**Kick-off: all-wheel-drive robotic lawn mower**

Our online garden brand needs a robot mower for steep, uneven private lawns. Buyers don't want to bury a boundary wire, and two-wheel-drive machines get stuck on their slopes. We plan 10,000 a year. Factory cost should stay under €950, for a shop price near €2,700.

It ships fully assembled by parcel carrier, so it must survive carton drops. A returned machine should be repaired by exchanging a whole unit with hand tools.

**Mowing**
- Cut at least 450 mm wide, at heights from 25 to 85 mm.
- Mow at 0.4 m/s or more, for 2.5 hours per charge, on a 36 V supply at 180 W average.
- Climb, descend and park without power on 35°.
- Keep all wheels on the ground when one front wheel stands 60 mm higher than the other.
- Turn on the spot without dragging tyres sideways across the turf.

**Size**
- At most 950 mm long, 780 mm wide (garden gates) and 400 mm high (under shrubs and benches).
- At most 35 kg.

**Abuse**
- 250 N from a frontal collision.
- 200 N at each of two hand holds when carried.
- 150 N from the side, low down.
- 250 N on the stop control, when someone leans on it.
- Body to IP66. It lives outdoors and gets hosed down.

**Safety**
- IEC 60335-2-107. Blades must stop within 2 s when the stop control is pressed or the mower is lifted, whatever the software is doing.

**Dock**
- The charging dock is carried over. Its two contacts are 30 mm apart, 216 mm above the ground, and give 42 V at up to 4 A.

Layout, drive, sensors, materials, processes and suppliers are open.

## Design

## What the slope and the turf ask

At the 35 kg limit, a 35° slope pulls with 35 × 9.81 × sin 35° = 197 N. On wheels of 107.5 mm radius that is 21.2 N·m, or 5.3 N·m each if shared equally. It isn't shared equally. With the centre of mass midway and an assumed 180 mm up, the downhill pair carries about 74%, so each of its wheels needs 7.8 N·m. The tyres need a grip coefficient of tan 35° = 0.70.

Turning is the second problem. If four fixed wheels spin the mower about its middle, each tyre stands 262 mm fore or aft of the centre and 381 mm from it. About 69% of its movement is then sideways drag.

## Layout: what swings, what cuts, what carries

| Choice | Taken | Also weighed | Why it loses |
|---|---|---|---|
| Turning | rear wheels steer ±90° | four fixed wheels | drags tyres sideways |
| | | all four steer | two more steering drives, against the cost aim |
| Kingpin | inboard of the wheel | above the tyre | raises the steering housing about 57 mm, into the rear camera head |
| Cutter | three staggered discs | one 450 mm disc | won't pass between tyres 447 mm apart; kept clear of them, it needs a longer wheelbase |
| Front axle | rocks ±8° | rigid | lifts a wheel on twisted ground |
| Backbone | sealed tub with short castings | full-length cast frame | pays twice for structure |

To turn about the middle of the front axle, each rear wheel's axis must point there: atan(525/152) = 74°, inside the range.

The rear wheel sets the wheelbase. Its tyre corner sweeps √(176.5² + 107.5²) = 207 mm around the kingpin. With the deck in front of that circle, 525 mm leaves at least 6 mm at the tightest cut height.

Half the limit weight at the rear axle puts about 38 N·m on the tub's shallow rear section. That gives roughly 8 MPa even without the tail casting's help, against a short-time strength near 70 MPa for PP-GF30; creep in summer heat and the shock of drops still have to be worked out.

## Four identical geared wheels

Each hub holds a 1.1 N·m brushless motor. A 12-tooth sun drives three planets and a 96-tooth ring: 8:1, about 8 N·m rated and 12 N·m peak. At 45 rpm the mower does 0.5 m/s. A spring-applied 1.2 N·m brake holds 9.6 N·m at the wheel without current, against the 7.8 needed.

At peak, each planet takes 12/0.060/3 = 67 N. On an 8 mm face at module 1.25, with a form factor of 0.4, that is about 17 MPa. Moulded acetal saves twelve cut steel gears per mower, but its fatigue life in a warm hub, with teeth bent both ways, isn't shown yet and must be calculated.

## Steering against the wheel's own pull

The inboard kingpin has a price: the wheel pulls on a 124 mm arm. At peak, 12/0.1075 × 0.124 = 13.8 N·m; at rated torque, 9.2 N·m. A geared motor gives 1.1 N·m to the worm of a 26-tooth wheel at an efficiency of 0.4, so 11 N·m rated and 17 N·m peak. The worm's lead angle of 4.8° should lock it without a brake; if vibration makes it creep on test, the motor needs one. The kingpin is bored 10 mm for the wheel's leads.

## A front axle that notices being lifted

The axle is two like halves on one 12 mm pin. On the ground they lie on each other and rock as one: 552 × sin 8° = 77 mm between the wheels. Lifted, they fold by 10°, each wheel drops about 24 mm, and magnets leave two reed switches. These brake the discs through wired gates, without software. One contact of the stop key drops the drivers' relay; the other brakes every drive.

## Deck and height

The discs stand 162 mm apart across the mower and 79 mm staggered, so their centres are 180 mm apart. Two loose blades reach 179 mm together at most, so on paper they miss by 1 mm; play and moulding tolerances must be added up, and the blades shortened if that isn't enough. The cut is 2 × (162 + 88) = 500 mm.

Two parallel 125 mm arms carry the deck. An M8 spindle pushes the upper arm 45 mm from its pivot. A deck of about 2.5 kg needs 25 × 125/45 = 69 N there, of 250 N rated. The arm only lies on the nut's pins, so a bump can lift the deck.

## Collision

At 30 kg and 0.5 m/s the mower carries 3.8 J. Two springs, each rising from 15 to 61 N over 18 mm, take 1.4 J. The braking wheels must take the rest. Above 122 N the bumper lands on the chin, which cast horns back up.

## Finding the way, staying dry

A camera head at each end, one camera per side and a satellite receiver replace the wire. All sit inside the outline, with no mast to break in the carton.

The battery, computer and power boards live in the tub. Its lid squeezes a 3 mm cord to 2.25 mm. Heat leaves through metal that passes through the floor, so there are no fans; the tub's temperature in full sun has yet to be calculated.

## Materials and processes at 10,000 a year

| Pieces | Material | Process | What it asks |
|---|---|---|---|
| Shell, sills, spine, wings | ASA | injection moulding | draft, even walls; stands sunlight |
| Tub, lid, deck, pods | PP-GF30 | injection moulding | ribs, cored bosses |
| Hub cups and caps | PBT-GF30 | injection moulding | bearing seats bored afterwards |
| Rims, lift arms, discs | PA6-GF30 | injection moulding | drafted ribs |
| Frames, axle halves, knuckles, hub carriers, driver cooler | A380 | die casting | 2° typical draft; machined where parts fit |
| Bumper | PC-ABS | injection moulding | drawn forward off its core |
| Tyres | EPDM | rubber moulding | parts in its middle plane |
| Kingpins, worms | steel | turning | worm thread hardened |
| Blades | stainless 420 | stamping | hardened and ground |

Bought: motors, worm wheels, bearings, seals, cameras, receiver, computer, 540 Wh battery, switches, sockets and screws.

## Building and exchanging units

The tub is filled, closed and leak-tested first. Tail, top, front axle and deck are wired on the bench and end in keyed plugs, which meet sockets in the tub and lid. A returned machine's faulty unit comes off with screws or pins and its plugs; before the tail, the lift's stop nut and lift nut must come off too.

## Check against the brief

| Target | Verdict |
|---|---|
| Cut width 450 mm | met, 500 |
| Cut height 25–85 mm | met, 20–95 |
| 0.4 m/s | met, 0.5 |
| 2.5 h at 180 W, 36 V | met with a new pack, 450 of 540 Wh; below 83% of its capacity it falls short, so its ageing has to be worked out |
| 35° slope | parking brakes met, 9.6 against 7.8 N·m; descending needs less than 7.8 of the motors' 8 N·m, as drag helps, but speed control is to be tested; climbing torque within the 12 N·m peak, but rolling drag can take it past the 8 N·m rating, so long climbs and grip on wet grass are to be tested |
| 60 mm twist | met, 77 |
| Turn on the spot | met by geometry: 74° of 90° |
| 950 × 780 × 400 mm | met: 845 × 686 × 359 with the wheels straight, at most 944 × 718 × 359 with the rear ones swung |
| 35 kg | met: planned at 27; the sum of the pieces comes nearer 30 |
| Collision, carrying, side and stop-key loads | to be tested |
| IP66; carton drops | to be tested |
| IEC 60335-2-107, 2 s blade stop | missed without software when only the tail is lifted; otherwise to be tested |
| No boundary wire | equipment provided; accuracy to be tested |
| Dock contacts | met, 30 mm apart at 216 mm; 4 A through plug poles rated 5 A |
| Exchange with hand tools | met for the plugged units; the battery is a workshop job |
| €950 | not costed yet, a priced parts list is due before release; served by plastic planets, two steered wheels instead of four, the load-bearing tub and four like hubs |

Trade-offs that stay open:
- A swinging rear wheel passes the right wing with an estimated 3 mm, so packed mud may rub; the wing's rear edge must be cut back.
- The guard rails stand 47 mm above the ground and will touch higher roots; if they catch on trial, they need ramps like the deck's.
- The worm runs at high flank pressure and needs a wear calculation and an endurance test, and a larger module if either fails.

The gravest is a miss: lifting only the tail doesn't fold the front axle, so that case relies on the receiver's tilt sensor and software and misses the brief's wired stop. Before release, the rear wheels too must work a wired switch when they are unloaded, which stops the discs within 2 s without software. Nothing at the rear moves yet when its wheels leave the ground: the kingpins are held endways and the carrier is bolted to the tail. A tilt switch won't do instead, because a lifted tail looks like a steep descent. So the travel that works the switch has to be worked out, at the kingpins or under the carrier. It must not jam under a wheel that hangs 124 mm to one side, must not loosen the steering, and must not trip on a 35° descent, where the rear pair carries only about 26% of the load. The model doesn't have this switch yet.

design.py (build123d, millimetres) builds the pieces and their assembly, and ends with product, the parts list, where each made piece names the folder of its shop programs. Part 1 of 5:

FILE: design.py
"""All-wheel-drive robot mower. x runs to its left, y rearward from the front axle, z up."""
import functools
from math import acos, asin, atan, cos, degrees, hypot, pi, radians, sin, tan

from build123d import *


CUT, KEEP = Mode.SUBTRACT, Mode.INTERSECT
SIDES = (1, -1)
DRAFT, RIB_DRAFT, DIE_DRAFT = 1.5, 0.6, 2
SKIN, WALL = 2.5, 3
ROOT_R, GROOVE_R = 0.8, 0.4  # fillets at the roots of ribs, and in grooves
SHUT_OFF, LEAST_SHUT_OFF = 5, 3.5  # the lean of steel that shuts on steel
GRIP, PLASTIC_GRIP, RACE_GRIP = 0.02, 0.1, 0.01  # interference of press fits, on the diameter
PILOT = {2.9: 2.3, 3.5: 2.8, 4.2: 3.4, 4.8: 3.9}  # cored holes for thread-forming screws
INSERT_HOLE = {4: 5.6, 8: 9.6}  # for knurled heat-set inserts
CLEAR = {2.9: 3.2, 3: 3.4, 3.5: 3.9, 4: 4.5, 4.2: 4.6, 4.8: 5.3, 5: 5.5}


def slope(angle):
    return tan(radians(angle))


def polar(r, angle):
    return r * cos(radians(angle)), r * sin(radians(angle))


def ring_of(r, count, start=0):
    return [polar(r, start + k * 360 / count) for k in range(count)]


# Axes
WHEEL_R, TRACK, WHEELBASE = 107.5, 552, 525
KINGPIN_X, STEER, STEER_STOP = 152, 90, 93
ROCKER_Z, ROCK, ROCK_STOP, DROP = 140, 8, 9, 10  # the axle rocks to its buffers, then to its hard stops; its halves fold by DROP off the ground
CUT_HEIGHT, CUT_RANGE = 60, (20, 95)

# Body shell: corners of its facets on the left side
NOSE_FOOT, NOSE_BROW = (54, -178, 176), (62, -126, 250)
CHEEK_FOOT, CHEEK_TOP = (136, -88, 173), (119, -19, 284)
LIP_FRONT, LIP_CORNER = (60, -150, 153), (128, -78, 155)
WAIST, WAIST_TOP = (139, 128, 219), (126, 121, 289)
SHOULDER, SHOULDER_TOP = (146, 187, 242), (131, 174, 302)
RAMP_FOOT, RAMP_TOP = (101, 82, 298), (97, 120, 315)
LEDGE_Z, ROOF_Z, HEM_Z = 286, 315, 232
TAIL_TOP, TAIL_FOOT = 412, 440
HEM = [NOSE_FOOT[1:], CHEEK_FOOT[1:], WAIST[1:], (205, HEM_Z)]  # lower edge, as y and z
SILL_HEM = [(-200, 152), (-106, 155), (-78, 155), (-38, 159), (-32, 177), (126.7, 177)]
SILL_SCREWS, SILL_TAB, SILL_TAB_Z = [(91, 76), (91, 118)], (96, -96), (155, 158)
VISOR_GAP = [(50, -136), (57, -118), (83, -76), (70, -44)]
BROW_LAND = [(-112, 275.4), (VISOR_GAP[2][1], 278)]  # it blunts the brows beside the visor, as y and z
SCOOP = [(72, -155, 181), (112, -38, 272), (119, -96, 186)]
FRONT_POSTS, REAR_POSTS, LID_TOWER_H = [(s * 92.7, -47.6) for s in SIDES], [(s * 109.7, y) for s in SIDES for y in (190, 380)], 13
SHELL_POSTS = FRONT_POSTS + REAR_POSTS
VISOR_SCREWS = [(s * 40, -32) for s in SIDES]
ROOF_HOLES, ROOF_HOLE_D = [(0, 30), (0, 330)], 32  # cable ways

# Visor and lights
VISOR = [(-135.5, 239), (-97, 270), (-62, LEDGE_Z + SKIN), (-24, LEDGE_Z + SKIN)]  # outer face, as y and z
VISOR_CORNER_R, NECK_X, NECK_FOOT, VISOR_LUG = 7, 45, (-95, 271), (60, -62)  # the raised panel starts at this y and z; the lugs stand under the head
NOSE_LENS, NOSE_LENS_AT, LENS_T = (92, 104, 26), 24, 1.2  # widths below and above, height; its middle up the slope
LIGHT_BAR = (78, 9)
LIGHT_BOARD, LIGHT_SCREW_X, LIGHT_SCREW_Y = (92, 22), 30, 6
NOSE_LIGHT = (0, -111, 242)

# Spine, heads and stop key
SPINE_X, SPINE_Y, SPINE_WIDE_Y = 96, (12, 455), (63, 425)
SPINE_EDGE_Z, SPINE_TOP_X, SPINE_TOP_Z = 331, 70, 346
HUMP_X, HUMP_Y, HUMP_Z = (58, 42), (232, 440), 359
SPINE_SCREWS = [(s * 64, y) for s in SIDES for y in (135, 215, 398)]
HEAD_W, HEAD_H, HEAD_L, HEAD_R, HEAD_Z, HEAD_DRAFT = 160, 50, 74, 14, 319, 0.8
WINDOW_W, WINDOW_H, WINDOW_DEPTH, WINDOW_T = 134, 28, 11, 1.5
LENS_X, LENS_RISE = (-47, -29, 29, 47), 2
BAR_SCREW_X, BAR_T = 63, 2
TONGUE_L, TONGUE_SCREW_X, TONGUE_FIN_X = 22, 42, 52
KEY_W, KEY_L, KEY_Y, KEY_TOP, KEY_STROKE = 70, 48, 385, 358, 3
KEY_PLAY, KEY_FOOT_Y, KEY_RIB_T = 1.6, 18, 1.8  # room to tilt on to the feet of one edge
KEY_SPRING_X, KEY_SPRING_Z, KEYPAD_Y, RECEIVER_Y = 22, 314, 300, 265
MAIN_SWITCH_Y, MAIN_SWITCH_D, MAIN_SWITCH_STROKE = 436, 19, 3

# Wings, pods and guard rails
WING_Y, WING_L = 288, 140
WING_RIDGE, WING_TIP = (181, 277), (309, 199)
WING_ARCH = [(130, 232), (264, 205), (272, 196), (320, 196)]  # lower edge, as x and z
COVER_SEAM = [(196, 290), (197, 231), (203, 225), (284, 206), (320, 206)]
WING_EYE, EYE_RING_D = (209, 247), 19
WING_POSTS, COVER_POSTS = [(157, 258), (184, 258)], [(213, 238), (241, 221)]  # x and foot height
POD_X, POD_Y, POD_Z = (257, 307), (222, 355), (92, 196)
POD_ARM_Y = 312
RECESS_Y, RECESS_Z, RECESS_X, RECESS_BEVEL = (250, 343), (105, 159), 283, 4.5
RECESS_OVAL, OVAL_INSET = (20, 36), 17
POD_SCREWS = [(84, 236), (84, 288), (70, 268)]
POD_HANGERS, HANGER_Z = [(110, POD_Y[0] + 8.4), (110, POD_ARM_Y - 8.4)], 242  # they tie the arm's walls to the tub's flange
RAIL_X, RAIL_Y, RAIL_L, RAIL_Z = 334, 274, 252, 47
RAIL_BEAD = (226, 7, 1.2)
RAIL_SCREWS = [(271, RAIL_Y + y) for y in (-38, 0, 38)]
POD_DRAINS, DRAIN_D = [(269, RAIL_Y + s * 19) for s in SIDES], 5
POD_GATE, GATE_POCKET = (269, RAIL_Y + 9), (7, 1)  # the stub of a pod's sprue stands free in a pocket of the rail

# Bumper and chin
BUMPER_X, BUMPER_FACE_Y, BUMPER_BACK_Y, BUMPER_STROKE = 310, -207, -165, 18
BUMPER_STOP_X, BUMPER_STOP_Y = 72, -167.7  # the part of the rim that meets the chin
BUMPER_CREASE_Z, BUMPER_TOP_Z, BUMPER_MID_Z = 112, 146, 133
SKID = (-128, 63)  # rear edge of the underside, as y and z
STRIP_W, STRIP_H, STRIP_Y, STRIP_Z = 102, 6, -212, 121
STRIP_BEZEL = (122, 11, 0.6)
WEAVE_PITCH, WEAVE_LEAN, WEAVE_DEPTH, WEAVE_END_X = 9, 38, 0.7, 303
WEAVE_BANDS = [(76, 4, 116, 128), (125, 21, 114, 140)]  # first x, count, and lower and upper z of the grooves
FACET_LINES = [(-308, -300), (-285, -300), (-281, -262), (-277, -243), (-243, -228), (-204, -222), (-198, -165), (-146, -150), (-140, -112), (-104, -110), (-98, -62), (-52, -58), (-46, 0)]  # x at the crease and at the skid
ROD_X, ROD_Z, ROD_D, ROD_L, ROD_FRONT, ROD_BOSS_D = 62, 120, 10, 90, -158, 17
ROD_THREAD, ROD_HEAD, ROD_SWAY, ROD_GUIDE_D = (8, 13), (16, 7), 4.5, 10.8  # ISO 7379; the rods' sway in the front guides, and the rear guides that let them slant
CHIN_Z = 100
CHIN_SCREWS, CHIN_SEAT_Z = [(s * 20, -95) for s in SIDES], 166

# Wheels; z runs outward along the axle from the tyre's middle
TYRE_W, TREAD_R, TYRE_BORE_R, LUGS = 105, 96, 84.5, 12
COVER_R, COVER_Z, DOME_R, DOME_Z = 87, 53.5, (61, 54), 66
COVER_SCREWS, COVER_SEAT_Z = ring_of(45, 6), 64.8
SLOT_R, SLOT_ARC = (63, 70), 78
DRUM_R, RIM_RIBS, WEB_Z = 73, 24, 48

# Geared hub motor
MODULE, SUN_TEETH, PLANET_TEETH, RING_TEETH, SHIFT, BACKLASH = 1.25, 12, 42, 96, 0.3, 0.1
GEAR_Z, RING_END_PLAY = (-22, -14), 1
BRAKE_D, BRAKE_L = 48, 22
PLANET_R = MODULE * (SUN_TEETH + PLANET_TEETH) / 2
PLANETS, CARRIER_POSTS, HUB_MOTOR_SCREWS = ring_of(PLANET_R, 3), ring_of(50.5, 3, 60), ring_of(32, 3, 60)
HUB_LEAD_R, HUB_LEAD_D = 41, 8
MOUNT_Z, MOUNT_BOLTS, SPIGOT_D, PILOT_DEPTH = -64, ring_of(13.5, 4, 45), 40, 2
MAIN_BEARING, MAIN_BEARING_Z, HUB_SEAL_Z = (40, 52, 7), -51, -59
CLIP_GROOVE_D, CLIP_T, CLIP_W = 38.5, 1.5, 2.3  # snap ring SW 40, which has no lugs
SLEEVE_D, SLEEVE_BORE, SLEEVE_Z = 40.6, 39.94, (-61.5, -53.5)
OUTER_PLATE_Z, INNER_PLATE_Z, PLATE_R = (-42, -38.5), (-12, -8), 56
PLANET_BEARING, PLANET_BEARING_Z, PLANET_PIN_Z = (5, 16, 5), -20.5, -29
PIN_SLOT_W, PIN_SLOT_PLAY = PLANET_BEARING[0] + GRIP, 0.3  # the pins' ends have this much room inward and outward
TAIL_BEARING, TAIL_BEARING_Z = (8, 22, 7), 33
CUP_RIM_Z, CUP_FLOOR_Z, CUP_R, CAP_SCREWS = -26, 35, 71.5, ring_of(68, 6, 30)
CUP_MOUTH_R, CAP_PILOT_H = 62, 3
MOUNT_X = TRACK / 2 + MOUNT_Z

# Front axle and nose frame
BEAM_Y, BEAM_TOP_Z, BEAM_SHOULDER, BRACKET_FOOT_Z = 28, 154, (140, 200, 162), 82
AXLE_PIN_D, BUSH_D, BUSH_Y, LUG_Y = 12, 14, 29, 33.5
BEAM_END_X, BEAM_END_T, OUTER_EYE_Y, INNER_EYE_Y, INNER_BUSH_Y = 16, 5, (19, BEAM_Y), (-17, -8), -17.8
OVER_ARM = [(-48, BEAM_TOP_Z), (-48, 161), (-10, 169), (10, 169), (42, BEAM_TOP_Z - 1)]  # upper edge, as x and z
LIFT_MAGNET, LIFT_SENSOR_X, LIFT_SCREW_Y, LEAD_SLOT, LEAD_SLOT_X = (4, 2), 41, -3, (15, 25), 60
BUFFER_X, BUFFER_D, BUFFER_CUP_D = 76, 14, 22
GUIDE_Y, GUIDE_X, GUIDE_FOOT_Z, GUIDE_T = (-119, -70.4), (32, 77), 105, 6.5
HORN_X, HORN_Y, HORN_FOOT_Z = 36, -147.2, 128.5  # they back the chin where the bumper strikes it
HALL_X, HALL_SCREW_Z = 44, 136
FRAME_T = 3.5
NOSE_SCREWS = [(s * 81, y) for s in SIDES for y in (-22, 42)] + [(0, -57)]

# Rear carrier and steering
BARREL_D, STEM_D, CARRIER_Z, STEM_FOOT_Z = 52, 44, (240, 276), 190
CARRIER_Y, CARRIER_LID_T, CARRIER_LID_BREAK = (-24, 61), 3, 0.4  # from the rear axle
GASKET_T, GASKET_GAP, COLLAR_D = 2, 1.3, 6.4  # foam, squeezed by 35% when the lid meets its collars
KINGPIN_BEARING, KINGPIN_BEARING_Z = (20, 37, 9), (196, 234)
KINGPIN_Z, KINGPIN_BORE, KINGPIN_HEX, KNUCKLE_TOP_Z = (163, 268.5), 10, 17, 188
KINGPIN_MOUTHS = 0.5, 1.5  # countersinks: below for the cable's seal, above where the cable bends out
WORM_MODULE, WORM_D, WORM_LEAD, WORM_TEETH, WORM_FACE, WORM_Y, WORM_Z = 1.5, 18, 4.73, 26, 12, 28.6, 260
WORM_THREAD, WORM_BEARING_Z, WORM_PIN_Z, WORM_END = (-10, 9), (-30, -50), -55, -59  # along the worm
WORM_PIN, WORM_PIN_HOLE = (2.5, 12), 3.2
STOP_RIB_T, STOP_LUG_R, STOP_LUG_D, STOP_LUG_Z = 5.6, 27.5, 8, 198  # the steering's end stops
WORM_BEARING, WORM_CLIP = (12, 28, 8), (11.5, 1.1)  # 6001; groove and its width to DIN 471
BLOCK_W, BLOCK_BORE, EAR_X, EAR_T = 33, 24, 26.5, 6  # the worm's bearing block
EAR_SCREWS = [(s * 22, z) for s in SIDES for z in (-29, -43)]  # across and along the worm
STEER_FACE_X, BRACKET_T, BRACKET_Z = 89, 2, 253
STEER_MOTOR_SCREWS, BRACKET_SCREWS = ring_of(13, 4, 45), [(STEER_FACE_X - x, -5) for x in (23, 10)]
CARRIER_BOLTS, CARRIER_FOOT_Z, BOLT_SEAT_Z = [(s * 26, y) for s in SIDES for y in (-12, 36)], 228, 220
CARRIER_LID_SCREWS = [(s * 104, CARRIER_Y[0] + 6.5) for s in SIDES] + [(x, CARRIER_Y[1] - 6.5) for x in (-141, 0, 141)]
CARRIER_GROMMET, VENT_Z = (0, 0), 260
CONTACTS, CONTACT_Z, HOLDER, SLEEVE_HOLE_D = [(s * 15, 0) for s in SIDES], 216, (50, 18), 10  # the mower backs on to its dock

# Deck and lift; the deck's z counts from the blades
DISCS = [(162, 215), (0, 136), (-162, 215)]
DECK_R, DECK_Z, DECK_NOTCH, LABYRINTH_Z = 95.5, (-4, 24), (62, 232), 17
RAMP_X, RAMP_L, KEY_HOLE_D = (-162, -81, 0, 81, 162), 18, 8
DISC_R, DISC_SEAT_Z, DISC_SCREWS, BLADE_PIVOTS = 72, 10, ring_of(13, 3, 60), ring_of(62, 3)
BLADE_L, BLADE_W, BLADE_T, BLADE_EYE, BLADE_HOLE_D, BLADE_BEVEL = 35, 18, 0.7, 9, 5.8, 20
BLADE_MOTOR_SCREWS, DISC_HUB_D, DISC_HUB_T, DISC_PILOT_D, DISC_SHAFT_D = ring_of(19, 4, 45), 36, 7.5, 14, 8.01
ARM_L, ARM_W, ARM_H, ARM_PIN_D = 125, 64.6, 14, 6
ARM_Y, ARM_Z, DECK_PIVOT_Z, ARM_PIN_PLAY = 325, (111, 144), (39, 72), 0.04
SPINDLE_Y, SPINDLE_PITCH, NUT_H, NUT_X, NUT_PIN = 280, 1.25, 16, 26, (5, 30)
LIFT_MOTOR_SCREWS = [(s * 15.5, SPINDLE_Y) for s in SIDES]
TAIL_X = 36
TAIL_SCREWS = [(s * 50, y) for s in SIDES for y in (250, 290)]
TAIL_UPPER_SCREWS = [(s * 50, 390) for s in SIDES]

# Tub, lid and what they hold
TUB_FLOOR_Z, TUB_STEP_Z, TUB_RIM_Z, TUB_STEP_Y = 180, 228, 262, 306
TUB_PLAN, TUB_BACK_Y, FLANGE_W, FLANGE_T = [(58, -74), (102, -26)], 408, 13, 4
LID_TOP = TUB_RIM_Z + WALL
LID_SCREWS = [(s * x, y) for s in SIDES for x, y in ((34, -81), (109, 0), (109, 80), (109, 160), (109, 240), (109, 320), (60, 415))] + [(0, 415)]
GROMMET_D, GROMMET_HOLE_R = 26, 7
SOCKET_D, SOCKET_IN, PLUG_D, PLUG_H = 24, 9, 22, 22  # the sockets' hole, how far they reach in, and their plugs
AXLE_SOCKET, NOSE_SOCKET, DECK_SOCKET = (-36, -48), (36, -48), (47, 40)
TAIL_SOCKETS, LID_SOCKETS, LID_VENT = [(s * 15.5, 388) for s in SIDES], [ROOF_HOLES[0], (-69, 270)], (69, 215)
LID_RIB_X, LID_RIB_Y, LID_DRAIN_W = (-98, -40, 40, 98), (0, 80, 160, 240, 300, 400), 6
LIFT_MOTOR_D, LIFT_CORD = 37, 2  # the O-ring round its gearhead is squeezed by a quarter
BATTERY, BATTERY_Y = (172, 92, 74), 102
BOARD_Z, BOARD_T = 210, 1.6
MAIN_BOARD, MAIN_BOARD_Y = (140, 92), 2
DRIVE_BOARD, DRIVE_BOARD_Y = (180, 78), 191
MAIN_BOARD_HOLES = [(x, y) for x in (-65, 65) for y in (-41, 41)]
DRIVE_BOARD_HOLES = [(x, y) for x in (-85, 16.5, 85) for y in (-34, 34)]
DRIVE_PLUGS = {"front left wheel": (66, -29), "left disc": (33, -29), "middle disc": (0, -29), "right disc": (-33, -29), "front right wheel": (-66, -29),
               "rear left wheel": (66, 29), "left steering": (33, 29), "lift": (0, 29), "right steering": (-33, 29), "rear right wheel": (-66, 29), "power": (84, 0), "control": (-85, 0)}
MAIN_PLUGS = {"battery": (-48, 34), "power": (48, 34), "lift": (62, 12), "charge": (-62, 12), "control": (-62, -14), "computer": (62, -14),
              "stop": (-20, 38), "keypad": (0, 38), "receiver": (20, 38), "nose light": (0, 24), "left bumper": (46, -30), "bumper light": (32, -30), "right bumper": (18, -30)}
LIGHT_LEAD = (0, 7)
DRIVER_Y, DRIVER_H = 14.5, 3.5  # the two rows of motor drivers
THERMAL_PAD, PAD_Y, PAD_GAP = (142, 11, 2), 14, 1.5  # squeezed by a quarter
PEDESTAL, SEAL_W = (146, 42), 6
COOLER_PLAN = [(96, 130), (96, 220), (56, 220), (56, 234)]
COOLER_SCREWS = [(s * x, y) for s in SIDES for x, y in ((40, 158), (87, 180), (40, 227))]
COOLER_FIN_X, COOLER_RIB_X, COOLER_FIN_Y, COOLER_FOOT_Z = (56, 72, 80.5, 93.5), (8, 24, 40), (133, 217), 141
SINK_W, SINK_L, SINK_BASE, SINK_H, SINK_FINS, FIN_T = 58, 42, 5, 50, 8, 2
SINK_WINDOW, SINK_COLLAR_T = (60, 46), 4
SPREADER, SPREADER_Y, SPREADER_Z = (140, 54, 3), 339, 242
SPREADER_HOLES = [(x, y) for x in (-62, 62) for y in (-19, 19)]
COMPUTER_HOLES = [(x, y) for x in (-43, 43) for y in (-19, 19)]


# Features that many pieces share
def both_sides(half):
    """A closed outline from its half at +x."""
    return list(half) + [(-x, y) for x, y in reversed(half)]


def outline(points, r=0, grow=0):
    """A sketch from corner points, grown outward, with rounded corners."""
    clockwise = sum((b[0] - a[0]) * (b[1] + a[1]) for a, b in zip(points, [*points[1:], points[0]])) > 0
    with BuildSketch(mode=Mode.PRIVATE) as sketch:
        Polygon(*(points[::-1] if clockwise else points), align=None)
        if grow:
            offset(amount=grow, kind=Kind.INTERSECTION)
        if r:
            fillet(sketch.vertices(), r)
    return sketch.sketch


def rounded(corners):
    """A sketch from corner points; a third number is that corner's radius."""
    with BuildSketch(mode=Mode.PRIVATE) as sketch:
        add(outline([c[:2] for c in corners]))
        for x, y, r in (c for c in corners if len(c) == 3):
            fillet(sketch.vertices().sort_by_distance((x, y, 0))[0], r)
    return sketch.sketch


def box_outline(x0, x1, y0, y1, r=0):
    return outline([(x0, y0), (x1, y0), (x1, y1), (x0, y1)], r)


def centred(w, h, r=0, x=0, y=0):
    return box_outline(x - w / 2, x + w / 2, y - h / 2, y + h / 2, r)


def slot(a, b, width):
    with BuildSketch(mode=Mode.PRIVATE) as sketch:
        SlotCenterPoint(((a[0] + b[0]) / 2, (a[1] + b[1]) / 2), b, width)
    return sketch.sketch


def prism(sketch, wide, narrow, draft=0, mode=Mode.ADD, on=Plane.XY):
    """The sketch, extruded from height wide to height narrow above the plane, and drafted that way."""
    face = on.offset(wide) * sketch.face()
    way = on.z_dir * (1 if narrow > wide else -1)
    return extrude(face if face.normal_at().dot(way) > 0 else -face, abs(narrow - wide), dir=way, taper=draft, mode=mode)


def across(points, reach=400, mode=Mode.ADD):
    """An outline of y and z, extruded to both sides."""
    return prism(outline(points), -reach, reach, mode=mode, on=Plane.YZ)


def lengthwise(points, reach=700, mode=Mode.ADD):
    """An outline of x and z, extruded fore and aft."""
    return prism(outline(points), -reach, reach, mode=mode, on=Plane.XZ)


def posts(spots, root, tip, d, draft=RIB_DRAFT, mode=Mode.ADD, on=Plane.XY):
    """Round bosses or cored holes of diameter d at the tip, growing toward the root."""
    height, way = abs(tip - root), on.z_dir * (1 if tip > root else -1)
    bases = [Plane(on.from_local_coords((x, y, root)), z_dir=way) for x, y in spots]
    wide = d / 2 + height * slope(draft)
    return add([Solid.make_cone(wide, d / 2, height, base) if draft else Solid.make_cylinder(d / 2, height, base) for base in bases], mode=mode)


def holes(spots, mouth, floor, d, on=Plane.XY):
    return posts(spots, mouth, floor, d, 0, CUT, on)


def pilots(spots, mouth, floor, screw, on=Plane.XY):
    """Cored holes for thread-forming screws."""
    return posts(spots, mouth, floor, PILOT[screw] - 2 * abs(floor - mouth) * slope(RIB_DRAFT), mode=CUT, on=on)


def rib(a, b, root, tip, t, draft=RIB_DRAFT, mode=Mode.ADD, on=Plane.XY):
    """A drafted rib from a to b, t thick at its root."""
    side = Vector(b[1] - a[1], a[0] - b[0]).normalized() * t / 2
    corners = [(p[0] + k * side.X, p[1] + k * side.Y) for p, k in ((a, 1), (b, 1), (b, -1), (a, -1))]
    return prism(outline(corners), root, tip, draft, mode, on)


def spun(profile, mode=Mode.ADD):
    """A profile of radius and height, revolved about z; a third number rounds that corner."""
    return revolve(Plane.XZ * rounded(profile).face(), Axis.Z, mode=mode)


def facet(a, b, c, inside):
    """The plane through three corners that faces away from a point inside the body."""
    normal = (Vector(b) - Vector(a)).cross(Vector(c) - Vector(a)).normalized()
    return Plane(a, z_dir=normal if normal.dot(Vector(a) - Vector(inside)) > 0 else -normal)


def facing(point, normal):
    return Plane(point, z_dir=normal)


def shifted(point, x=0, y=0, z=0):
    return point[0] + x, point[1] + y, point[2] + z


def faceted(planes, inset=0, open_at=(), paired=True):
    """The convex body behind the planes (and their twins at -x), all moved in by inset but for those in open_at."""
    moved = [p.offset(-inset) for p in planes] + list(open_at)
    twins = [facing((-p.origin.X, p.origin.Y, p.origin.Z), (-p.z_dir.X, p.z_dir.Y, p.z_dir.Z)) for p in moved if paired and abs(p.z_dir.X) > 1e-6]
    with BuildPart(mode=Mode.PRIVATE) as body:
        Box(1600, 1600, 1600)
        for plane in moved + twins:
            split(bisect_by=plane, keep=Keep.BOTTOM)
    return body.part


def creases(body, way=(0, 0, 1), least=0.01, longer=10):
    """The edges between two facets that both look toward way."""
    seen = [f for f in body.faces() if f.normal_at().dot(Vector(way)) > least]
    return [e for e in body.edges() if e.length > longer and sum(any(e.is_same(k) for k in f.edges()) for f in seen) == 2]


def blended(body, r, way=(0, 0, 1), longer=0):
    return body.fillet(r, creases(body, way, longer=longer))


def inside_corners(body, longer=0):
    """The edges along which two faces meet in a hollow corner."""
    normals, corners = {}, ShapeList()
    for face in body.faces():
        for edge in face.edges():
            normal = face.normal_at(edge @ 0.5)
            if edge in normals and edge.length > longer and normals[edge].cross(normal).dot(edge % 0.5) > sin(radians(20)):
                corners.append(edge)
            normals[edge] = normal
    return corners


# Body shell
NOSE_IN, MIDDLE_IN = (0, 0, 220), (0, 280, 270)
PANEL = facet(NOSE_FOOT, NOSE_BROW, shifted(NOSE_FOOT, x=-10), NOSE_IN)
CHEEK = facet(NOSE_FOOT, CHEEK_FOOT, CHEEK_TOP, NOSE_IN)
TEMPLE = facet(NOSE_FOOT, NOSE_BROW, CHEEK_TOP, NOSE_IN)
FLANK = facet(SHOULDER, SHOULDER_TOP, shifted(SHOULDER, y=10), MIDDLE_IN)
RAMP = facet(RAMP_FOOT, RAMP_TOP, shifted(RAMP_TOP, x=-10), MIDDLE_IN)
NOSE_FACETS = [
    PANEL,
    facet(CHEEK_FOOT, CHEEK_TOP, WAIST, NOSE_IN),
    facing((0, 0, LEDGE_Z), (0, 0, 1)),
]
MIDDLE_FACETS = [
    facet(WAIST_TOP, WAIST, SHOULDER, MIDDLE_IN), FLANK, RAMP,
    facet(RAMP_FOOT, RAMP_TOP, SHOULDER_TOP, MIDDLE_IN),
    facet(RAMP_TOP, SHOULDER_TOP, shifted(RAMP_TOP, y=10), MIDDLE_IN),
    facing((0, 0, ROOF_Z), (0, 0, 1)),
    facet((0, TAIL_TOP, ROOF_Z), (10, TAIL_TOP, ROOF_Z), (0, TAIL_FOOT, HEM_Z), MIDDLE_IN),
]


def cheek_scoop(inset):
    """The shallow three-cornered hollow in the left cheek."""
    a, b, c = (Vector(p) - CHEEK.z_dir * (CHEEK.to_local_coords(Vector(p)).Z + inset) for p in SCOOP)
    deep = c + ((a + b) / 2 - c) * 0.12 - CHEEK.z_dir * 2.5
    inside = (a + b + c) / 3
    sides = [facet(p, q, deep, inside) for p, q in ((a, b), (b, c), (c, a))]
    return faceted(sides + [CHEEK.offset(0.1 - inset)], paired=False)


@functools.cache
def shell_form(inset=0):
    ends = [facing((0, 0, 160 - inset), (0, 0, -1)), facing((0, 160, 0), (0, 1, 0))]
    jowl, brow = (faceted(NOSE_FACETS + [side], inset, ends) for side in (CHEEK, TEMPLE))
    middle = faceted(MIDDLE_FACETS, inset, [facing((0, 0, WAIST[2] + 0.5), (0, 0, -1)), facing((0, 40, 0), (0, -1, 0))])
    with BuildPart() as form:
        add([blended(body, 2 if inset else 4) for body in (jowl, brow, middle)])
        add([cheek_scoop(inset), cheek_scoop(inset).mirror(Plane.YZ)], mode=CUT)
    return form.part


def shell_posts():
    with BuildPart() as bosses:
        for spots, foot, top, floor in ((FRONT_POSTS, LID_TOP, LEDGE_Z, LEDGE_Z - 3), (REAR_POSTS, LID_TOP + LID_TOWER_H, ROOF_Z, ROOF_Z - 8)):
            posts(spots, top, foot, 8.2)
            pilots(spots, foot, floor, 4.2)
        add(shell_form(1), mode=KEEP)
    return bosses.part


def visor_plan(half, grow):
    with BuildSketch(mode=Mode.PRIVATE) as plan:
        add(outline(both_sides(half), grow=grow))
        fillet(plan.vertices().group_by(Axis.Y)[0], VISOR_CORNER_R + grow)
    return plan.sketch


def make_body_shell():
    bosses = shell_posts()
    with BuildPart() as shell:
        add(shell_form())
        add(shell_form(WALL), mode=CUT)
        across([(-220, HEM[0][1]), *HEM, (480, HEM_Z), (480, 100), (-220, 100)], mode=CUT)
        prism(visor_plan(VISOR_GAP, 0.5), LEDGE_Z + 1, 215, 0.6, CUT)
        across(BROW_LAND + [(BROW_LAND[1][0] + 0.5, LEDGE_Z), (BROW_LAND[0][0], LEDGE_Z)], mode=CUT)
        add(bosses)
        pilots(REAR_POSTS, LID_TOP + LID_TOWER_H, ROOF_Z - 8, 4.2)
        posts(VISOR_SCREWS, LEDGE_Z - 1, LEDGE_Z - 11, 7)
        pilots(VISOR_SCREWS, LEDGE_Z, LEDGE_Z - 11, 3.5)
        holes(SPINE_SCREWS, ROOF_Z, ROOF_Z - 4, CLEAR[4.2])
        holes(ROOF_HOLES, ROOF_Z, LEDGE_Z - 4, ROOF_HOLE_D)
        holes([(0, KEY_Y)], ROOF_Z, ROOF_Z - 4, 12)
        holes([(s * KEY_SPRING_X, KEY_Y) for s in SIDES], ROOF_Z, KEY_SPRING_Z, 10.6)
    return shell.part


SILL_Z = TUB_FLOOR_Z - WALL


@functools.cache
def sill_form(inset=0):
    planes = [facet(NOSE_FOOT, CHEEK_FOOT, LIP_FRONT, NOSE_IN), facet(CHEEK_FOOT, WAIST, LIP_CORNER, NOSE_IN)]
    return faceted(planes, inset, [facet(NOSE_FOOT, shifted(NOSE_FOOT, y=10), shifted(LIP_FRONT, x=2), (100, 0, 200))], paired=False)


def make_left_sill():
    """The facets that turn in below the shell's crease, with a shelf that closes the gap to the tub and a tab for the nose frame."""
    with BuildPart() as sill:
        add(sill_form())
        add(sill_form(WALL), mode=CUT)
        prism(outline([(140, -30), (140, 126), (85, 126), (85, 58), (92, 53), (92, -30)]), TUB_FLOOR_Z, SILL_Z)
        prism(box_outline(SILL_TAB[0] - 7, 140, SILL_TAB[1] - 8, SILL_TAB[1] + 8, 3), *SILL_TAB_Z, 1)
        add(sill_form(), mode=KEEP)
        across(SILL_HEM + [(y, z - 0.5) for y, z in HEM[2::-1]] + [(-200, HEM[0][1] - 0.5)], mode=KEEP)
        fillet(inside_corners(sill.part, 20), WALL / 2)
        holes(SILL_SCREWS, SILL_Z, TUB_FLOOR_Z, CLEAR[3.5])
        holes([SILL_TAB], *SILL_TAB_Z, CLEAR[4])
    return sill.part


def make_right_sill():
    with BuildPart() as sill:
        add(make_left_sill().mirror(Plane.YZ))
    return sill.part


# Visor with the blue light
VISOR_TILT = degrees(atan((VISOR[1][1] - VISOR[0][1]) / (VISOR[1][0] - VISOR[0][0])))
VISOR_FACE = Plane((0, *VISOR[0]), x_dir=(1, 0, 0), z_dir=(0, -sin(radians(VISOR_TILT)), cos(radians(VISOR_TILT)))).shift_origin(
    (0, VISOR[0][0] + NOSE_LENS_AT * cos(radians(VISOR_TILT)), VISOR[0][1] + NOSE_LENS_AT * sin(radians(VISOR_TILT))))
NOSE_LIGHT_SCREWS = [(s * LIGHT_SCREW_X, NOSE_LIGHT[1] + LIGHT_SCREW_Y) for s in SIDES]


@functools.cache
def visor_form(inset=0):
    slopes = [facet((0, *a), (0, *b), (1, *a), (0, 0, 0)) for a, b in zip(VISOR, VISOR[1:])]
    (x, y), top = VISOR_LUG, facing((0, 0, HEAD_Z - HEAD_H / 2), (0, 0, 1))
    neck = [facing((NECK_X, -60, LEDGE_Z), (1, 0, 0.3)), facing((0, *NECK_FOOT), (0, -0.86, 1)), facing((0, -45, LEDGE_Z), (0, 1, 0.3)), top]
    flanks = [facing((x + 7 * u, y + 9 * v, LEDGE_Z), (u, v, 0.3)) for u, v in ((1, 0), (-1, 0), (0, 1), (0, -1))]
    lug = faceted(flanks + [top], inset, [facing((0, 0, LEDGE_Z - 8), (0, 0, -1))], paired=False)
    raised = [faceted(neck, inset, [facing((0, 0, NECK_FOOT[1] - 5), (0, 0, -1))]), lug, lug.mirror(Plane.YZ)]
    with BuildPart() as form:
        add(faceted(slopes, inset))
        add([blended(room, inset / 2) for room in raised] if inset else raised)
        if not inset:
            fillet(inside_corners(form.part), ROOT_R)
    return form.part


def nose_lens_outline(grow=0):
    below, above, height = NOSE_LENS
    return outline(both_sides([(below / 2, -height / 2), (above / 2, height / 2)]), 4, grow)


def make_visor():
    with BuildPart() as visor:
        prism(visor_plan(VISOR_GAP[:3] + [(71, -46), (56, -46), (50, VISOR[-1][0])], -1), 230, 300)
        add(visor_form(), mode=KEEP)
        add(visor_form(SKIN), mode=CUT)
        posts(NOSE_LIGHT_SCREWS, 267, NOSE_LIGHT[2], 6)
        add(visor_form(), mode=KEEP)
        pilots(NOSE_LIGHT_SCREWS, NOSE_LIGHT[2], 260, 2.9)
        extrude(VISOR_FACE.offset(-LENS_T) * nose_lens_outline(0.3), 4, dir=(0, 0, 1), mode=CUT)
        extrude(VISOR_FACE.offset(-LENS_T) * nose_lens_outline(0.3), 2, mode=CUT)
        prism(centred(84, 9, 4, y=-117), 280, 235, mode=CUT)
        holes(VISOR_SCREWS, LEDGE_Z + 4, LEDGE_Z - 1, CLEAR[3.5])
    return visor.part


def make_nose_lens():
    with BuildPart() as lens:
        prism(nose_lens_outline(), 0, LENS_T)
        prism(centred(*LIGHT_BAR, 3.5), LENS_T, LENS_T + 0.8, 20)
    return lens.part


# Spine, camera heads and stop key
SPINE_IN = (0, 240, 320)
HEAD_FLOOR = HEAD_Z - HEAD_H / 2 + SKIN
TONGUE_SCREWS = [(s * TONGUE_SCREW_X, y) for s in SIDES for y in (SPINE_Y[0] - TONGUE_L / 2, SPINE_Y[1] + TONGUE_L / 2)]
RAMP_START = RAMP_FOOT[1] - (RAMP_FOOT[2] - LEDGE_Z) * (RAMP_TOP[1] - RAMP_FOOT[1]) / (RAMP_TOP[2] - RAMP_FOOT[2])
TONGUE_RISE = TONGUE_L / 2 * slope(HEAD_DRAFT)
SPINE_HEM = [(SPINE_Y[0] - 2 * TONGUE_L, HEAD_FLOOR + 4 * TONGUE_RISE), (SPINE_Y[0], HEAD_FLOOR), (SPINE_Y[0] + 1, LEDGE_Z), (RAMP_START - 0.5, LEDGE_Z), (RAMP_TOP[1] - 0.5, ROOF_Z), (TAIL_TOP + 0.5, ROOF_Z), (TAIL_TOP + 7, HEAD_FLOOR), (SPINE_Y[1], HEAD_FLOOR), (SPINE_Y[1] + 2 * TONGUE_L, HEAD_FLOOR + 4 * TONGUE_RISE)]
KEY_SEAT_Z = SPINE_TOP_Z - 10


@functools.cache
def spine_form(inset=0):
    lean, floor = slope(DRAFT), facing((0, 0, 270), (0, 0, -1))
    planes = [facing((SPINE_X, 0, ROOF_Z), (1, 0, lean)), facing((0, 0, SPINE_TOP_Z), (0, 0, 1)),
              facet((SPINE_X, 0, SPINE_EDGE_Z), (SPINE_TOP_X, 0, SPINE_TOP_Z), (SPINE_X, 10, SPINE_EDGE_Z), SPINE_IN)]
    tongues = []
    for end, wide, way in zip(SPINE_Y, SPINE_WIDE_Y, (-1, 1)):
        planes += [facing((0, end, HEAD_FLOOR), (0, way, 0.012)),
                   facet((HEAD_W / 2, end, ROOF_Z), (SPINE_X, wide, ROOF_Z), (HEAD_W / 2 - 10 * lean, end, ROOF_Z + 10), SPINE_IN),
                   facet((HEAD_W / 2, end, SPINE_EDGE_Z + 3), (SPINE_X, wide, SPINE_EDGE_Z), (SPINE_TOP_X - 5, end, SPINE_TOP_Z - 1), SPINE_IN)]
        tongues.append(faceted([facing((56, 0, HEAD_FLOOR), (1, 0, lean)), facing((0, end + way * TONGUE_L, HEAD_FLOOR), (0, way, lean)), facing((0, 0, HEAD_FLOOR + 18), (0, 0, 1))],
                               inset, [floor, facing((0, end - way * (1.5 + 2 * inset), 0), (0, -way, 0))]))
    hump = [facet((HUMP_X[0], HUMP_Y[0], SPINE_TOP_Z), (HUMP_X[1], HUMP_Y[0], HUMP_Z), (HUMP_X[0], HUMP_Y[1], SPINE_TOP_Z), SPINE_IN),
            facing((0, HUMP_Y[0], SPINE_TOP_Z), (0, -1, 0.4)),
            facet((0, HUMP_Y[0], HUMP_Z), (10, HUMP_Y[0], HUMP_Z), (0, HUMP_Y[1], SPINE_TOP_Z - 2), SPINE_IN)]
    body = faceted(planes, inset, [floor])
    hood = faceted(hump, inset, [facing((0, 0, SPINE_TOP_Z - 1 - inset), (0, 0, -1))])
    with BuildPart() as form:
        if inset:
            add([blended(room, inset / 2) for room in (body, hood, *tongues)])
        else:
            tail, front = blended(hood, 2).split(facing((0, KEY_Y, 0), (0, 1, 0)), Keep.BOTH)  # the hood's root is rounded until it runs out beside the key
            add([blended(body, 3), front])
            fillet(inside_corners(form.part).filter_by(lambda e: e.center().Y < KEY_Y - 1), SKIN / 2)
            add([tail, *tongues])
    return form.part


def hump_slot():
    return outline(both_sides([(48, SPINE_TOP_Z + 1.5), (38, HUMP_Z - 3)]), 1.5)


def key_well():
    return prism(centred(KEY_W + KEY_PLAY, KEY_L + KEY_PLAY, 6, y=KEY_Y), KEY_TOP, KEY_SEAT_Z - 1, RIB_DRAFT, Mode.PRIVATE)


def tongue_notches():
    """The ways of the cameras' cables."""
    with BuildPart() as notches:
        for end in (SPINE_Y[0] - TONGUE_L, SPINE_Y[1] + TONGUE_L):
            prism(centred(16, 10, y=end), HEAD_FLOOR - 1, HEAD_FLOOR + 12, SHUT_OFF)
    return notches.part


def make_spine():
    well, notches = key_well(), tongue_notches()
    collar = prism(centred(KEY_W + 6, KEY_L + 6, 8, y=KEY_Y), KEY_TOP, KEY_SEAT_Z, RIB_DRAFT) & spine_form(1)
    with BuildPart() as spine:
        add(spine_form())
        for end, way in zip(SPINE_Y, (-1, 1)):  # fins under the heads' roofs
            for x in (-TONGUE_FIN_X, TONGUE_FIN_X):
                rib((x, end - 1.5 * way), (x, end + way * (TONGUE_L - 2)), HEAD_FLOOR + 17, HEAD_Z + HEAD_H / 2 - SKIN - 0.5, SKIN)
        fillet(inside_corners(spine.part).filter_by_position(Axis.Z, 0, SPINE_EDGE_Z), SKIN / 2)
        add(spine_form(SKIN), mode=CUT)
        across(SPINE_HEM + [(500, 260), (-40, 260)], mode=CUT)
        posts(SPINE_SCREWS, SPINE_TOP_Z - 1, ROOF_Z, 8.4)
        posts(TONGUE_SCREWS, HEAD_FLOOR + 17, HEAD_FLOOR + TONGUE_RISE + 0.01, 7)
        fillet([e for e in inside_corners(spine.part) if e.is_closed], SKIN / 4)
        pilots(SPINE_SCREWS, ROOF_Z, SPINE_TOP_Z - SKIN, 4.2)
        pilots(TONGUE_SCREWS, HEAD_FLOOR, HEAD_FLOOR + 15.5, 3.5)
        holes([(0, KEYPAD_Y)], HUMP_Z, SPINE_TOP_Z, 6)
        holes([(0, MAIN_SWITCH_Y)], SPINE_TOP_Z, SPINE_TOP_Z - 4, MAIN_SWITCH_D)
        add(collar)
        fillet(inside_corners(spine.part, 30).filter_by_position(Axis.Y, KEY_Y - KEY_L, KEY_Y + KEY_L), ROOT_R)
        add([well, notches], mode=CUT)
        prism(hump_slot(), -HUMP_Y[0] + 2, -HUMP_Y[0] - 9, 1, CUT, Plane.XZ)
    return spine.part


WINDOW_Z = HEAD_L - WINDOW_DEPTH
BAR_Z = WINDOW_Z - 12
LENS_SPOTS = [(x, LENS_RISE) for x in LENS_X]
BAR_SCREWS = [(s * BAR_SCREW_X, LENS_RISE) for s in SIDES]


@functools.cache
def head_form(inset=0):
    """A camera head, looking along z from the spine's end."""
    with BuildPart() as form:
        prism(centred(HEAD_W - 2 * inset, HEAD_H - 2 * inset, HEAD_R - inset), 0, HEAD_L - inset, HEAD_DRAFT)
        if not inset:
            fillet(form.edges().group_by(Axis.Z)[-1], 1.5)
        with BuildSketch(Plane.XY.offset(HEAD_L + 0.01 - inset)):
            RectangleRounded(HEAD_W - 12 + inset, HEAD_H - 13 + inset, HEAD_R - 4)
        with BuildSketch(Plane.XY.offset(WINDOW_Z - inset)), Locations((0, LENS_RISE)):
            RectangleRounded(WINDOW_W + 1 + 2 * inset, WINDOW_H + 1 + inset, 8)
        loft(mode=CUT)
    return form.part


def head_slots():
    with BuildPart() as slots:
        for s in SIDES:
            prism(centred(5.6, 8, x=s * TONGUE_SCREW_X, y=-HEAD_H / 2), -1, 14, LEAST_SHUT_OFF)
    return slots.part


def make_camera_head():
    slots = head_slots()
    with BuildPart() as head:
        add(head_form())
        add(head_form(SKIN), mode=CUT)
        posts(BAR_SCREWS, WINDOW_Z - 1, BAR_Z, 6)
        fillet(inside_corners(head.part).filter_by_position(Axis.Z, WINDOW_Z, HEAD_L), 0.5)
        pilots(BAR_SCREWS, BAR_Z, WINDOW_Z - 2, 2.9)
        holes(LENS_SPOTS, WINDOW_Z + 1, WINDOW_Z - 4, 14.5)
        add(slots, mode=CUT)
    return head.part


def make_head_window():
    with BuildPart() as window:
        prism(centred(WINDOW_W, WINDOW_H, 7.5), 0, WINDOW_T)
        holes([(x, 0) for x in LENS_X], 0, WINDOW_T, 12.4)
    return window.part


def make_camera_bar():
    with BuildPart() as bar:
        prism(centred(2 * BAR_SCREW_X + 12, 22, 4), 0, BAR_T)
        holes([(x, 0) for x in LENS_X], 0, BAR_T, 12.2)
        holes([(s * BAR_SCREW_X, 0) for s in SIDES], 0, BAR_T, CLEAR[2.9])
    return bar.part


KEY_FOOT_Z = ROOF_Z + KEY_STROKE
KEY_PAD_Z = KEY_SEAT_Z + 2


@functools.cache
def key_form(inset=0):
    with BuildPart() as form:
        prism(centred(KEY_W - 2 * inset, KEY_L - 2 * inset, 5.5 - inset), KEY_SEAT_Z - 2, KEY_TOP - inset, 0.6)
        fillet(form.edges().group_by(Axis.Z)[-1], inset / 2 if inset else 2)
    return form.part


def make_stop_key():
    pegs = [(s * KEY_SPRING_X, 0) for s in SIDES]
    with BuildPart() as key:
        add(key_form())
        prism(centred(KEY_W + 6, KEY_L + 6, 8), KEY_SEAT_Z - 2, KEY_SEAT_Z)
        add(key_form(2), mode=CUT)
        for y in (-KEY_FOOT_Y, KEY_FOOT_Y):
            rib((-KEY_W / 2 + 1, y), (KEY_W / 2 - 1, y), KEY_TOP - 1, KEY_SEAT_Z - 2, KEY_RIB_T)
        fillet(inside_corners(key.part), 0.5)
        for y in (-KEY_FOOT_Y, KEY_FOOT_Y):
            rib((-KEY_W / 2 + 2.3, y), (KEY_W / 2 - 2.3, y), KEY_TOP - 1, KEY_FOOT_Z, KEY_RIB_T)
        for spots, tip in ((pegs, KEY_TOP - 20), ([(0, 0)], KEY_PAD_Z)):
            posts(spots, KEY_TOP - 1, tip, 7.4)
            posts(spots, tip, KEY_TOP - 2, 4.2, mode=CUT)
    return key.part


# Wings, pods and guard rails; the wing is built about its own middle in y
WING_IN = (200, 0, 210)
WING_TOP = facet((WING_RIDGE[0], 0, WING_RIDGE[1]), (WING_TIP[0], 0, WING_TIP[1]), (WING_TIP[0], 10, WING_TIP[1]), WING_IN)
WING_LEAN = 0.1
EYE_FACE = facing((WING_EYE[0], WING_LEAN * (WING_EYE[1] - POD_Z[1]) - WING_L / 2, WING_EYE[1]), (0, -1, WING_LEAN))


@functools.cache
def wing_form(inset=0):
    planes = [WING_TOP, facing((0, 0, WING_RIDGE[1]), (0, 0, 1)), facing((WING_TIP[0] + 2, 0, POD_Z[1]), (1, 0, 0.1))]
    for s in SIDES:
        planes += [facing((0, s * WING_L / 2, POD_Z[1]), (0, s, WING_LEAN)), facing((WING_TIP[0] - 3, s * (WING_L / 2 - 4), POD_Z[1]), (1, s, 0.14))]
    body = faceted(planes, inset, [facing((0, 0, 180), (0, 0, -1)), facing((110, 0, 0), (-1, 0, 0))], paired=False)
    return blended(body, inset / 2 if inset else 3)


def wing_skin():
    with BuildPart() as skin:
        add(wing_form())
        add(wing_form(SKIN), mode=CUT)
    return skin.part


def wing_posts(spots):
    for x, foot in spots:
        posts([(x, 0)], foot + 26, foot, 7)
        pilots([(x, 0)], foot, foot + 14, 3.5)

def make_wing():
    with BuildPart() as wing:
        add(wing_skin())
        lengthwise(WING_ARCH + [(320, 170), (100, 170), (100, WING_ARCH[0][1])], mode=CUT)
        lengthwise(COVER_SEAM + [(320, 290)], mode=CUT)
        split(bisect_by=FLANK.offset(0.5), keep=Keep.TOP)
        wing_posts(WING_POSTS)
        add(wing_form(), mode=KEEP)
    return wing.part


def make_left_wing_cover():
    with BuildPart() as cover:
        add(wing_skin())
        prism(outline(COVER_SEAM + [(320, 290)], grow=-0.7), -100, 100, mode=KEEP, on=Plane.XZ)
        wing_posts(COVER_POSTS)
        add(wing_form(), mode=KEEP)
        holes([WING_EYE], WING_L / 2, WING_L / 2 - 12, 13, Plane.XZ)
        holes([(0, 0)], 1, -0.5, EYE_RING_D, EYE_FACE)
        prism(centred(12, 4, 1.9, x=COVER_POSTS[0][0] - 6, y=16), 280, 240, mode=CUT)
        with BuildPart(mode=CUT):
            prism(outline([(260, -24), (289, -40), (289, 40), (260, 24)], 3), 240, 200)
            split(bisect_by=WING_TOP.offset(-0.7), keep=Keep.TOP)
    return cover.part


def make_right_wing_cover():
    with BuildPart() as cover:
        add(make_left_wing_cover().mirror(Plane.YZ))
    return cover.part


WING_TOWERS = [((x, WING_Y), foot) for x, foot in WING_POSTS + COVER_POSTS]
POD_TOWERS = [(*tower, 3.5) for tower in WING_TOWERS] + [(spot, HANGER_Z, 4.2) for spot in POD_HANGERS]  # place, top and screw
POD_RIM = [(60, TUB_FLOOR_Z), (104, TUB_FLOOR_Z), (106, 227), (154.8, 227), *WING_ARCH[1:]]  # as x and z


POD_PLAN = [(POD_X[0], POD_Y[0]), (POD_X[1], POD_Y[0]), (POD_X[1], POD_Y[1]), (272, POD_Y[1]), (POD_X[0], 342)]
POD_ARM_PLAN = [(50, POD_Y[0]), *POD_PLAN[1:], (215, POD_ARM_Y), (50, POD_ARM_Y)]


def pod_form():
    with BuildPart() as form:
        prism(outline(POD_PLAN, 11), POD_Z[1], POD_Z[0], 1)
        prism(box_outline(40, 330, 200, 380), 240, TUB_FLOOR_Z - WALL)
        fillet(inside_corners(form.part), WALL / 2)
        prism(outline(POD_ARM_PLAN, 11, 0.9), 240, POD_Z[0] - 1, 1, KEEP)
    return form.part


def pod_room():
    with BuildPart() as well:
        prism(outline(POD_PLAN, 11 - WALL, -WALL), POD_Z[1], POD_Z[0] + WALL, 1)
        prism(box_outline(RECESS_X - WALL - 1, 320, RECESS_Y[0] - WALL - 0.5, RECESS_Y[1] + WALL + 0.5), 80, RECESS_Z[1] + WALL, 0.6, CUT)
        fillet(well.edges().filter_by_position(Axis.Z, 0, POD_Z[1] - 1), WALL / 2)
    with BuildPart() as room:
        prism(outline(POD_ARM_PLAN, 11 - WALL, 0.9 - WALL), 240, TUB_FLOOR_Z, 1)
        fillet(room.edges().group_by(Axis.Z)[0], WALL / 2)
        add(well.part)
    return room.part


def pod_recess(grow=0):
    return outline([(RECESS_Y[i], RECESS_Z[k]) for i, k in ((0, 0), (1, 0), (1, 1), (0, 1))], 4 + grow, grow)


def pod_grip():
    """The recess, with a bevelled mouth and two oval pads on its floor."""
    with BuildPart() as grip:
        prism(pod_recess(), POD_X[1] + 1, RECESS_X, 2, on=Plane.YZ)
        fillet(grip.edges().group_by(Axis.X)[0], WALL / 2)
        prism(pod_recess(RECESS_BEVEL), POD_X[1] + 1, POD_X[1] + 0.5 - RECESS_BEVEL, 45, on=Plane.YZ)
        for y in (RECESS_Y[0] + OVAL_INSET, RECESS_Y[1] - OVAL_INSET):
            prism(centred(*RECESS_OVAL, 9.5, y, sum(RECESS_Z) / 2), RECESS_X, RECESS_X + 1, 20, CUT, Plane.YZ)
    return grip.part


def pod_vents():
    with BuildPart() as vents:
        for k in range(7):
            prism(box_outline(300, 312, 250 + 13 * k, 259 + 13 * k), POD_Z[1] + 1, POD_Z[1] - 7, 3)
    return vents.part


def make_left_pod():
    form, room, vents, grip = pod_form(), pod_room(), pod_vents(), pod_grip()
    with BuildPart() as pocket:
        prism(box_outline(RECESS_X - 0.5, POD_X[1] - 4.5, RECESS_Y[0] - 0.5, RECESS_Y[1] + 0.5, 2), POD_Z[0], RECESS_Z[0] - 2, 1)
        fillet(pocket.edges().group_by(Axis.Z)[-1], ROOT_R)
    with BuildPart() as pod:
        add(form)
        add([room, pocket.part], mode=CUT)
        lengthwise(POD_RIM + [(320, 250), (40, 250), (40, 170), (60, 170)], mode=CUT)
        for spot, top, _ in POD_TOWERS:
            posts([spot], TUB_FLOOR_Z - 1, top, 13.5, 1)
        posts(RAIL_SCREWS, POD_Z[0] + 1, POD_Z[0] + 17, 8.4)
        fillet([e for e in inside_corners(pod.part) if e.is_closed], ROOT_R)
        for spot, top, screw in POD_TOWERS:
            posts([spot], TUB_FLOOR_Z - WALL, top - SKIN, 8.5, 1, CUT)
            holes([spot], top, top - 4, CLEAR[screw])
        add(grip, mode=CUT)
        pilots(RAIL_SCREWS, POD_Z[0], POD_Z[0] + 14.5, 4.2)
        holes(POD_SCREWS, TUB_FLOOR_Z, TUB_FLOOR_Z - 4, CLEAR[4.8])
        holes(POD_DRAINS, POD_Z[0], POD_Z[0] + 4, DRAIN_D)
        add(vents, mode=CUT)
    return pod.part


def make_right_pod():
    with BuildPart() as pod:
        add(make_left_pod().mirror(Plane.YZ))
    return pod.part


RAIL_CHAMFER = Plane((RAIL_X - 12, 0, POD_Z[0]), x_dir=(0, -1, 0), z_dir=(1, 0, 1.2))


@functools.cache
def rail_form(inset=0):
    """The guard rail, about its own middle in y."""
    top, step = POD_Z[0], RAIL_Z + 21
    ends = [p for s in SIDES for p in (facing((0, s * RAIL_L / 2, RAIL_Z), (0, s, 0.05)), facing((320, s * RAIL_L / 2, RAIL_Z), (-1, s * 0.9, 0.05)))]
    opening = [facing((0, 0, RAIL_Z), (0, 0, -1)), facing((RAIL_SCREWS[0][0] - 8, 0, top), (-1, 0, slope(SHUT_OFF)))]
    upper = [facing((0, 0, top), (0, 0, 1)), facing((RAIL_X - 2, 0, RAIL_Z), (1, 0, 0.04)), RAIL_CHAMFER]
    swell = [facing((RAIL_X + 1, 0, RAIL_Z), (1, 0, 0.04)), facing((RAIL_X, 0, step - 2), (1, 0, 1.2))] + [facing((RAIL_X, s * (RAIL_L / 2 - 16), RAIL_Z), (0.3, s, 0.1)) for s in SIDES]
    with BuildPart() as form:
        add(faceted(upper + ends, inset, opening, paired=False))
        add(faceted(swell, inset, [opening[0], facing((RAIL_X - 4 - inset, 0, 0), (-1, 0, 0))], paired=False))
    return form.part


RAIL_RELIEF = [(250, RAIL_Z - 1), (314, RAIL_Z - 1), (310, POD_Z[0] - 8), (250, POD_Z[0] - 8)]  # as x and z


def rail_gussets():
    with BuildPart() as gussets:
        for y in (-47, -29, -9, 9, 29, 47):
            rib((264, y), (RAIL_X, y), POD_Z[0], RAIL_Z + 20, 2.2)
        lengthwise([(260, POD_Z[0] - 1), (340, POD_Z[0] - 1), (340, RAIL_Z + 16), (312, POD_Z[0] - 17), (260, POD_Z[0] - 15)], mode=KEEP)
        add(rail_form(1), mode=KEEP)
    return gussets.part


def make_guard_rail():
    gussets, (length, width, height) = rail_gussets(), RAIL_BEAD
    with BuildPart() as rail:
        add(rail_form())
        prism(centred(length, width, 3.3, y=width / 2 + 1), 0, height, 45, on=RAIL_CHAMFER)
        add(rail_form(WALL), mode=CUT)
        lengthwise(RAIL_RELIEF, mode=CUT)
        add(gussets)
        holes([(x, y - RAIL_Y) for x, y in RAIL_SCREWS], POD_Z[0], POD_Z[0] - 4, CLEAR[4.2])
        holes([(x, y - RAIL_Y) for x, y in POD_DRAINS], POD_Z[0], POD_Z[0] - 4, DRAIN_D)
        holes([(POD_GATE[0], s * (POD_GATE[1] - RAIL_Y)) for s in SIDES], POD_Z[0], POD_Z[0] - GATE_POCKET[1], GATE_POCKET[0])
    return rail.part


# Bumper and chin
BUMPER_IN = (200, -170, 115)
BUMPER_BACK = [(BUMPER_BACK_Y, 200), (BUMPER_BACK_Y, 92), (SKID[0], SKID[1] + 4), (SKID[0], 10)]  # rim, as y and z
BUMPER_FACE = facet((0, BUMPER_FACE_Y, BUMPER_CREASE_Z), (10, BUMPER_FACE_Y, BUMPER_CREASE_Z), (0, BUMPER_FACE_Y + 6, BUMPER_TOP_Z), BUMPER_IN)
BUMPER_LIGHT = (0, STRIP_Y + 22, STRIP_Z - 3)
BUMPER_LIGHT_SCREWS = [(s * LIGHT_SCREW_X, BUMPER_LIGHT[2] - LIGHT_SCREW_Y) for s in SIDES]
RODS = [(s * ROD_X, ROD_Z) for s in SIDES]


@functools.cache
def bumper_form(inset=0, r=0):
    crease, back = (0, BUMPER_FACE_Y, BUMPER_CREASE_Z), [facing((0, -110, 0), (0, 1, 0))]
    under = facet(crease, shifted(crease, x=10), (0, *SKID), BUMPER_IN)
    arm = [BUMPER_FACE, under,
           facing((0, BUMPER_FACE_Y, BUMPER_TOP_Z), (0, -0.05, 1)), facing((0, BUMPER_FACE_Y + 10, BUMPER_TOP_Z), (0, -1, 1)),
           facing((BUMPER_X, BUMPER_FACE_Y, BUMPER_CREASE_Z), (1, -0.06, 0.2)), facing((BUMPER_X - 10, BUMPER_FACE_Y + 4, BUMPER_TOP_Z - 6), (1, -0.8, 0.5)),
           facet((BUMPER_X, BUMPER_BACK_Y, 88), (205, -138, 68), (BUMPER_X, BUMPER_BACK_Y + 20, 86), BUMPER_IN),
           facing((142, BUMPER_FACE_Y, BUMPER_CREASE_Z), (-0.55, -1, 0.17)), facing((122, BUMPER_FACE_Y, BUMPER_TOP_Z), (-0.5, -0.06, 1))]
    middle = [under, facing((0, STRIP_Y, 0), (0, -1, 0)), facing((68, STRIP_Y, 0), (0.55, -1, 0)), facing((150, STRIP_Y, 0), (1, -0.05, 0)),
              facing((0, STRIP_Y, BUMPER_MID_Z), (0, -0.05, 1)), facing((0, STRIP_Y + 4, BUMPER_MID_Z), (0, -1, 1))]
    left = faceted(arm, inset, back + [facing((100 - inset, 0, 0), (-1, 0, 0))], paired=False)
    horn = faceted([facing((BUMPER_X - 28, BUMPER_FACE_Y, BUMPER_TOP_Z), (-0.4, -0.06, 1)), facing((0, BUMPER_FACE_Y, BUMPER_TOP_Z + 4), (0, -0.05, 1)),
                    facing((0, BUMPER_FACE_Y + 12, BUMPER_TOP_Z + 4), (0, -1, 1)), BUMPER_FACE, *arm[4:6]], inset, back + [facing((0, 0, BUMPER_TOP_Z - 4 - inset), (0, 0, -1))], paired=False)
    middle, left, horn = (blended(room, r, (0, -1, 0)) if r else room for room in (faceted(middle, inset, back), left, horn))
    with BuildPart() as form:
        add([middle, left, left.mirror(Plane.YZ), horn, horn.mirror(Plane.YZ)])
    return form.part


def bumper_relief():
    """Slanting grooves in the face, and raised lines that part the underside into triangles."""
    low = BUMPER_CREASE_Z + 2
    with BuildPart() as grooves:
        with BuildSketch(Plane.XZ.offset(-STRIP_Y + 2)):
            for first, count, z0, z1 in WEAVE_BANDS:
                lean = (z1 - z0) * slope(WEAVE_LEAN)
                for x in (s * (first + k * WEAVE_PITCH) - lean / 2 for s in SIDES for k in range(count)):
                    add(outline([(x - 2, z0), (x + 2, z0), (x + lean + 2, z1), (x + lean - 2, z1)]))
            Rectangle(2 * WEAVE_END_X, 400, mode=KEEP)
        extrude(amount=-28)
        add(bumper_form(WEAVE_DEPTH), mode=CUT)
    with BuildPart() as lines:
        with BuildSketch(Plane.XZ.offset(-BUMPER_FACE_Y)):
            for s in SIDES:
                for top, foot in FACET_LINES:
                    half = 0.9 * hypot(1, (foot - top) / (low - SKID[1]))
                    add(outline([(s * top - half, low - 4), (s * top + half, low - 4), (s * foot + half, SKID[1] - 2), (s * foot - half, SKID[1] - 2)]))
        extrude(amount=-90)
        add(bumper_form(-0.8), mode=KEEP)
    return grooves.part, lines.part


def bumper_bosses():
    with BuildPart() as bosses:
        posts(RODS, -STRIP_Y, -ROD_FRONT, ROD_BOSS_D, on=Plane.XZ)
        for x, _ in RODS:
            rib((x, SKID[1]), (x, BUMPER_TOP_Z), -STRIP_Y, 2 - BUMPER_STOP_Y, 2.6, on=Plane.XZ)
        posts(BUMPER_LIGHT_SCREWS, -STRIP_Y, -BUMPER_LIGHT[1], 6, on=Plane.XZ)
        add(bumper_form(1), mode=KEEP)
    return bosses.part
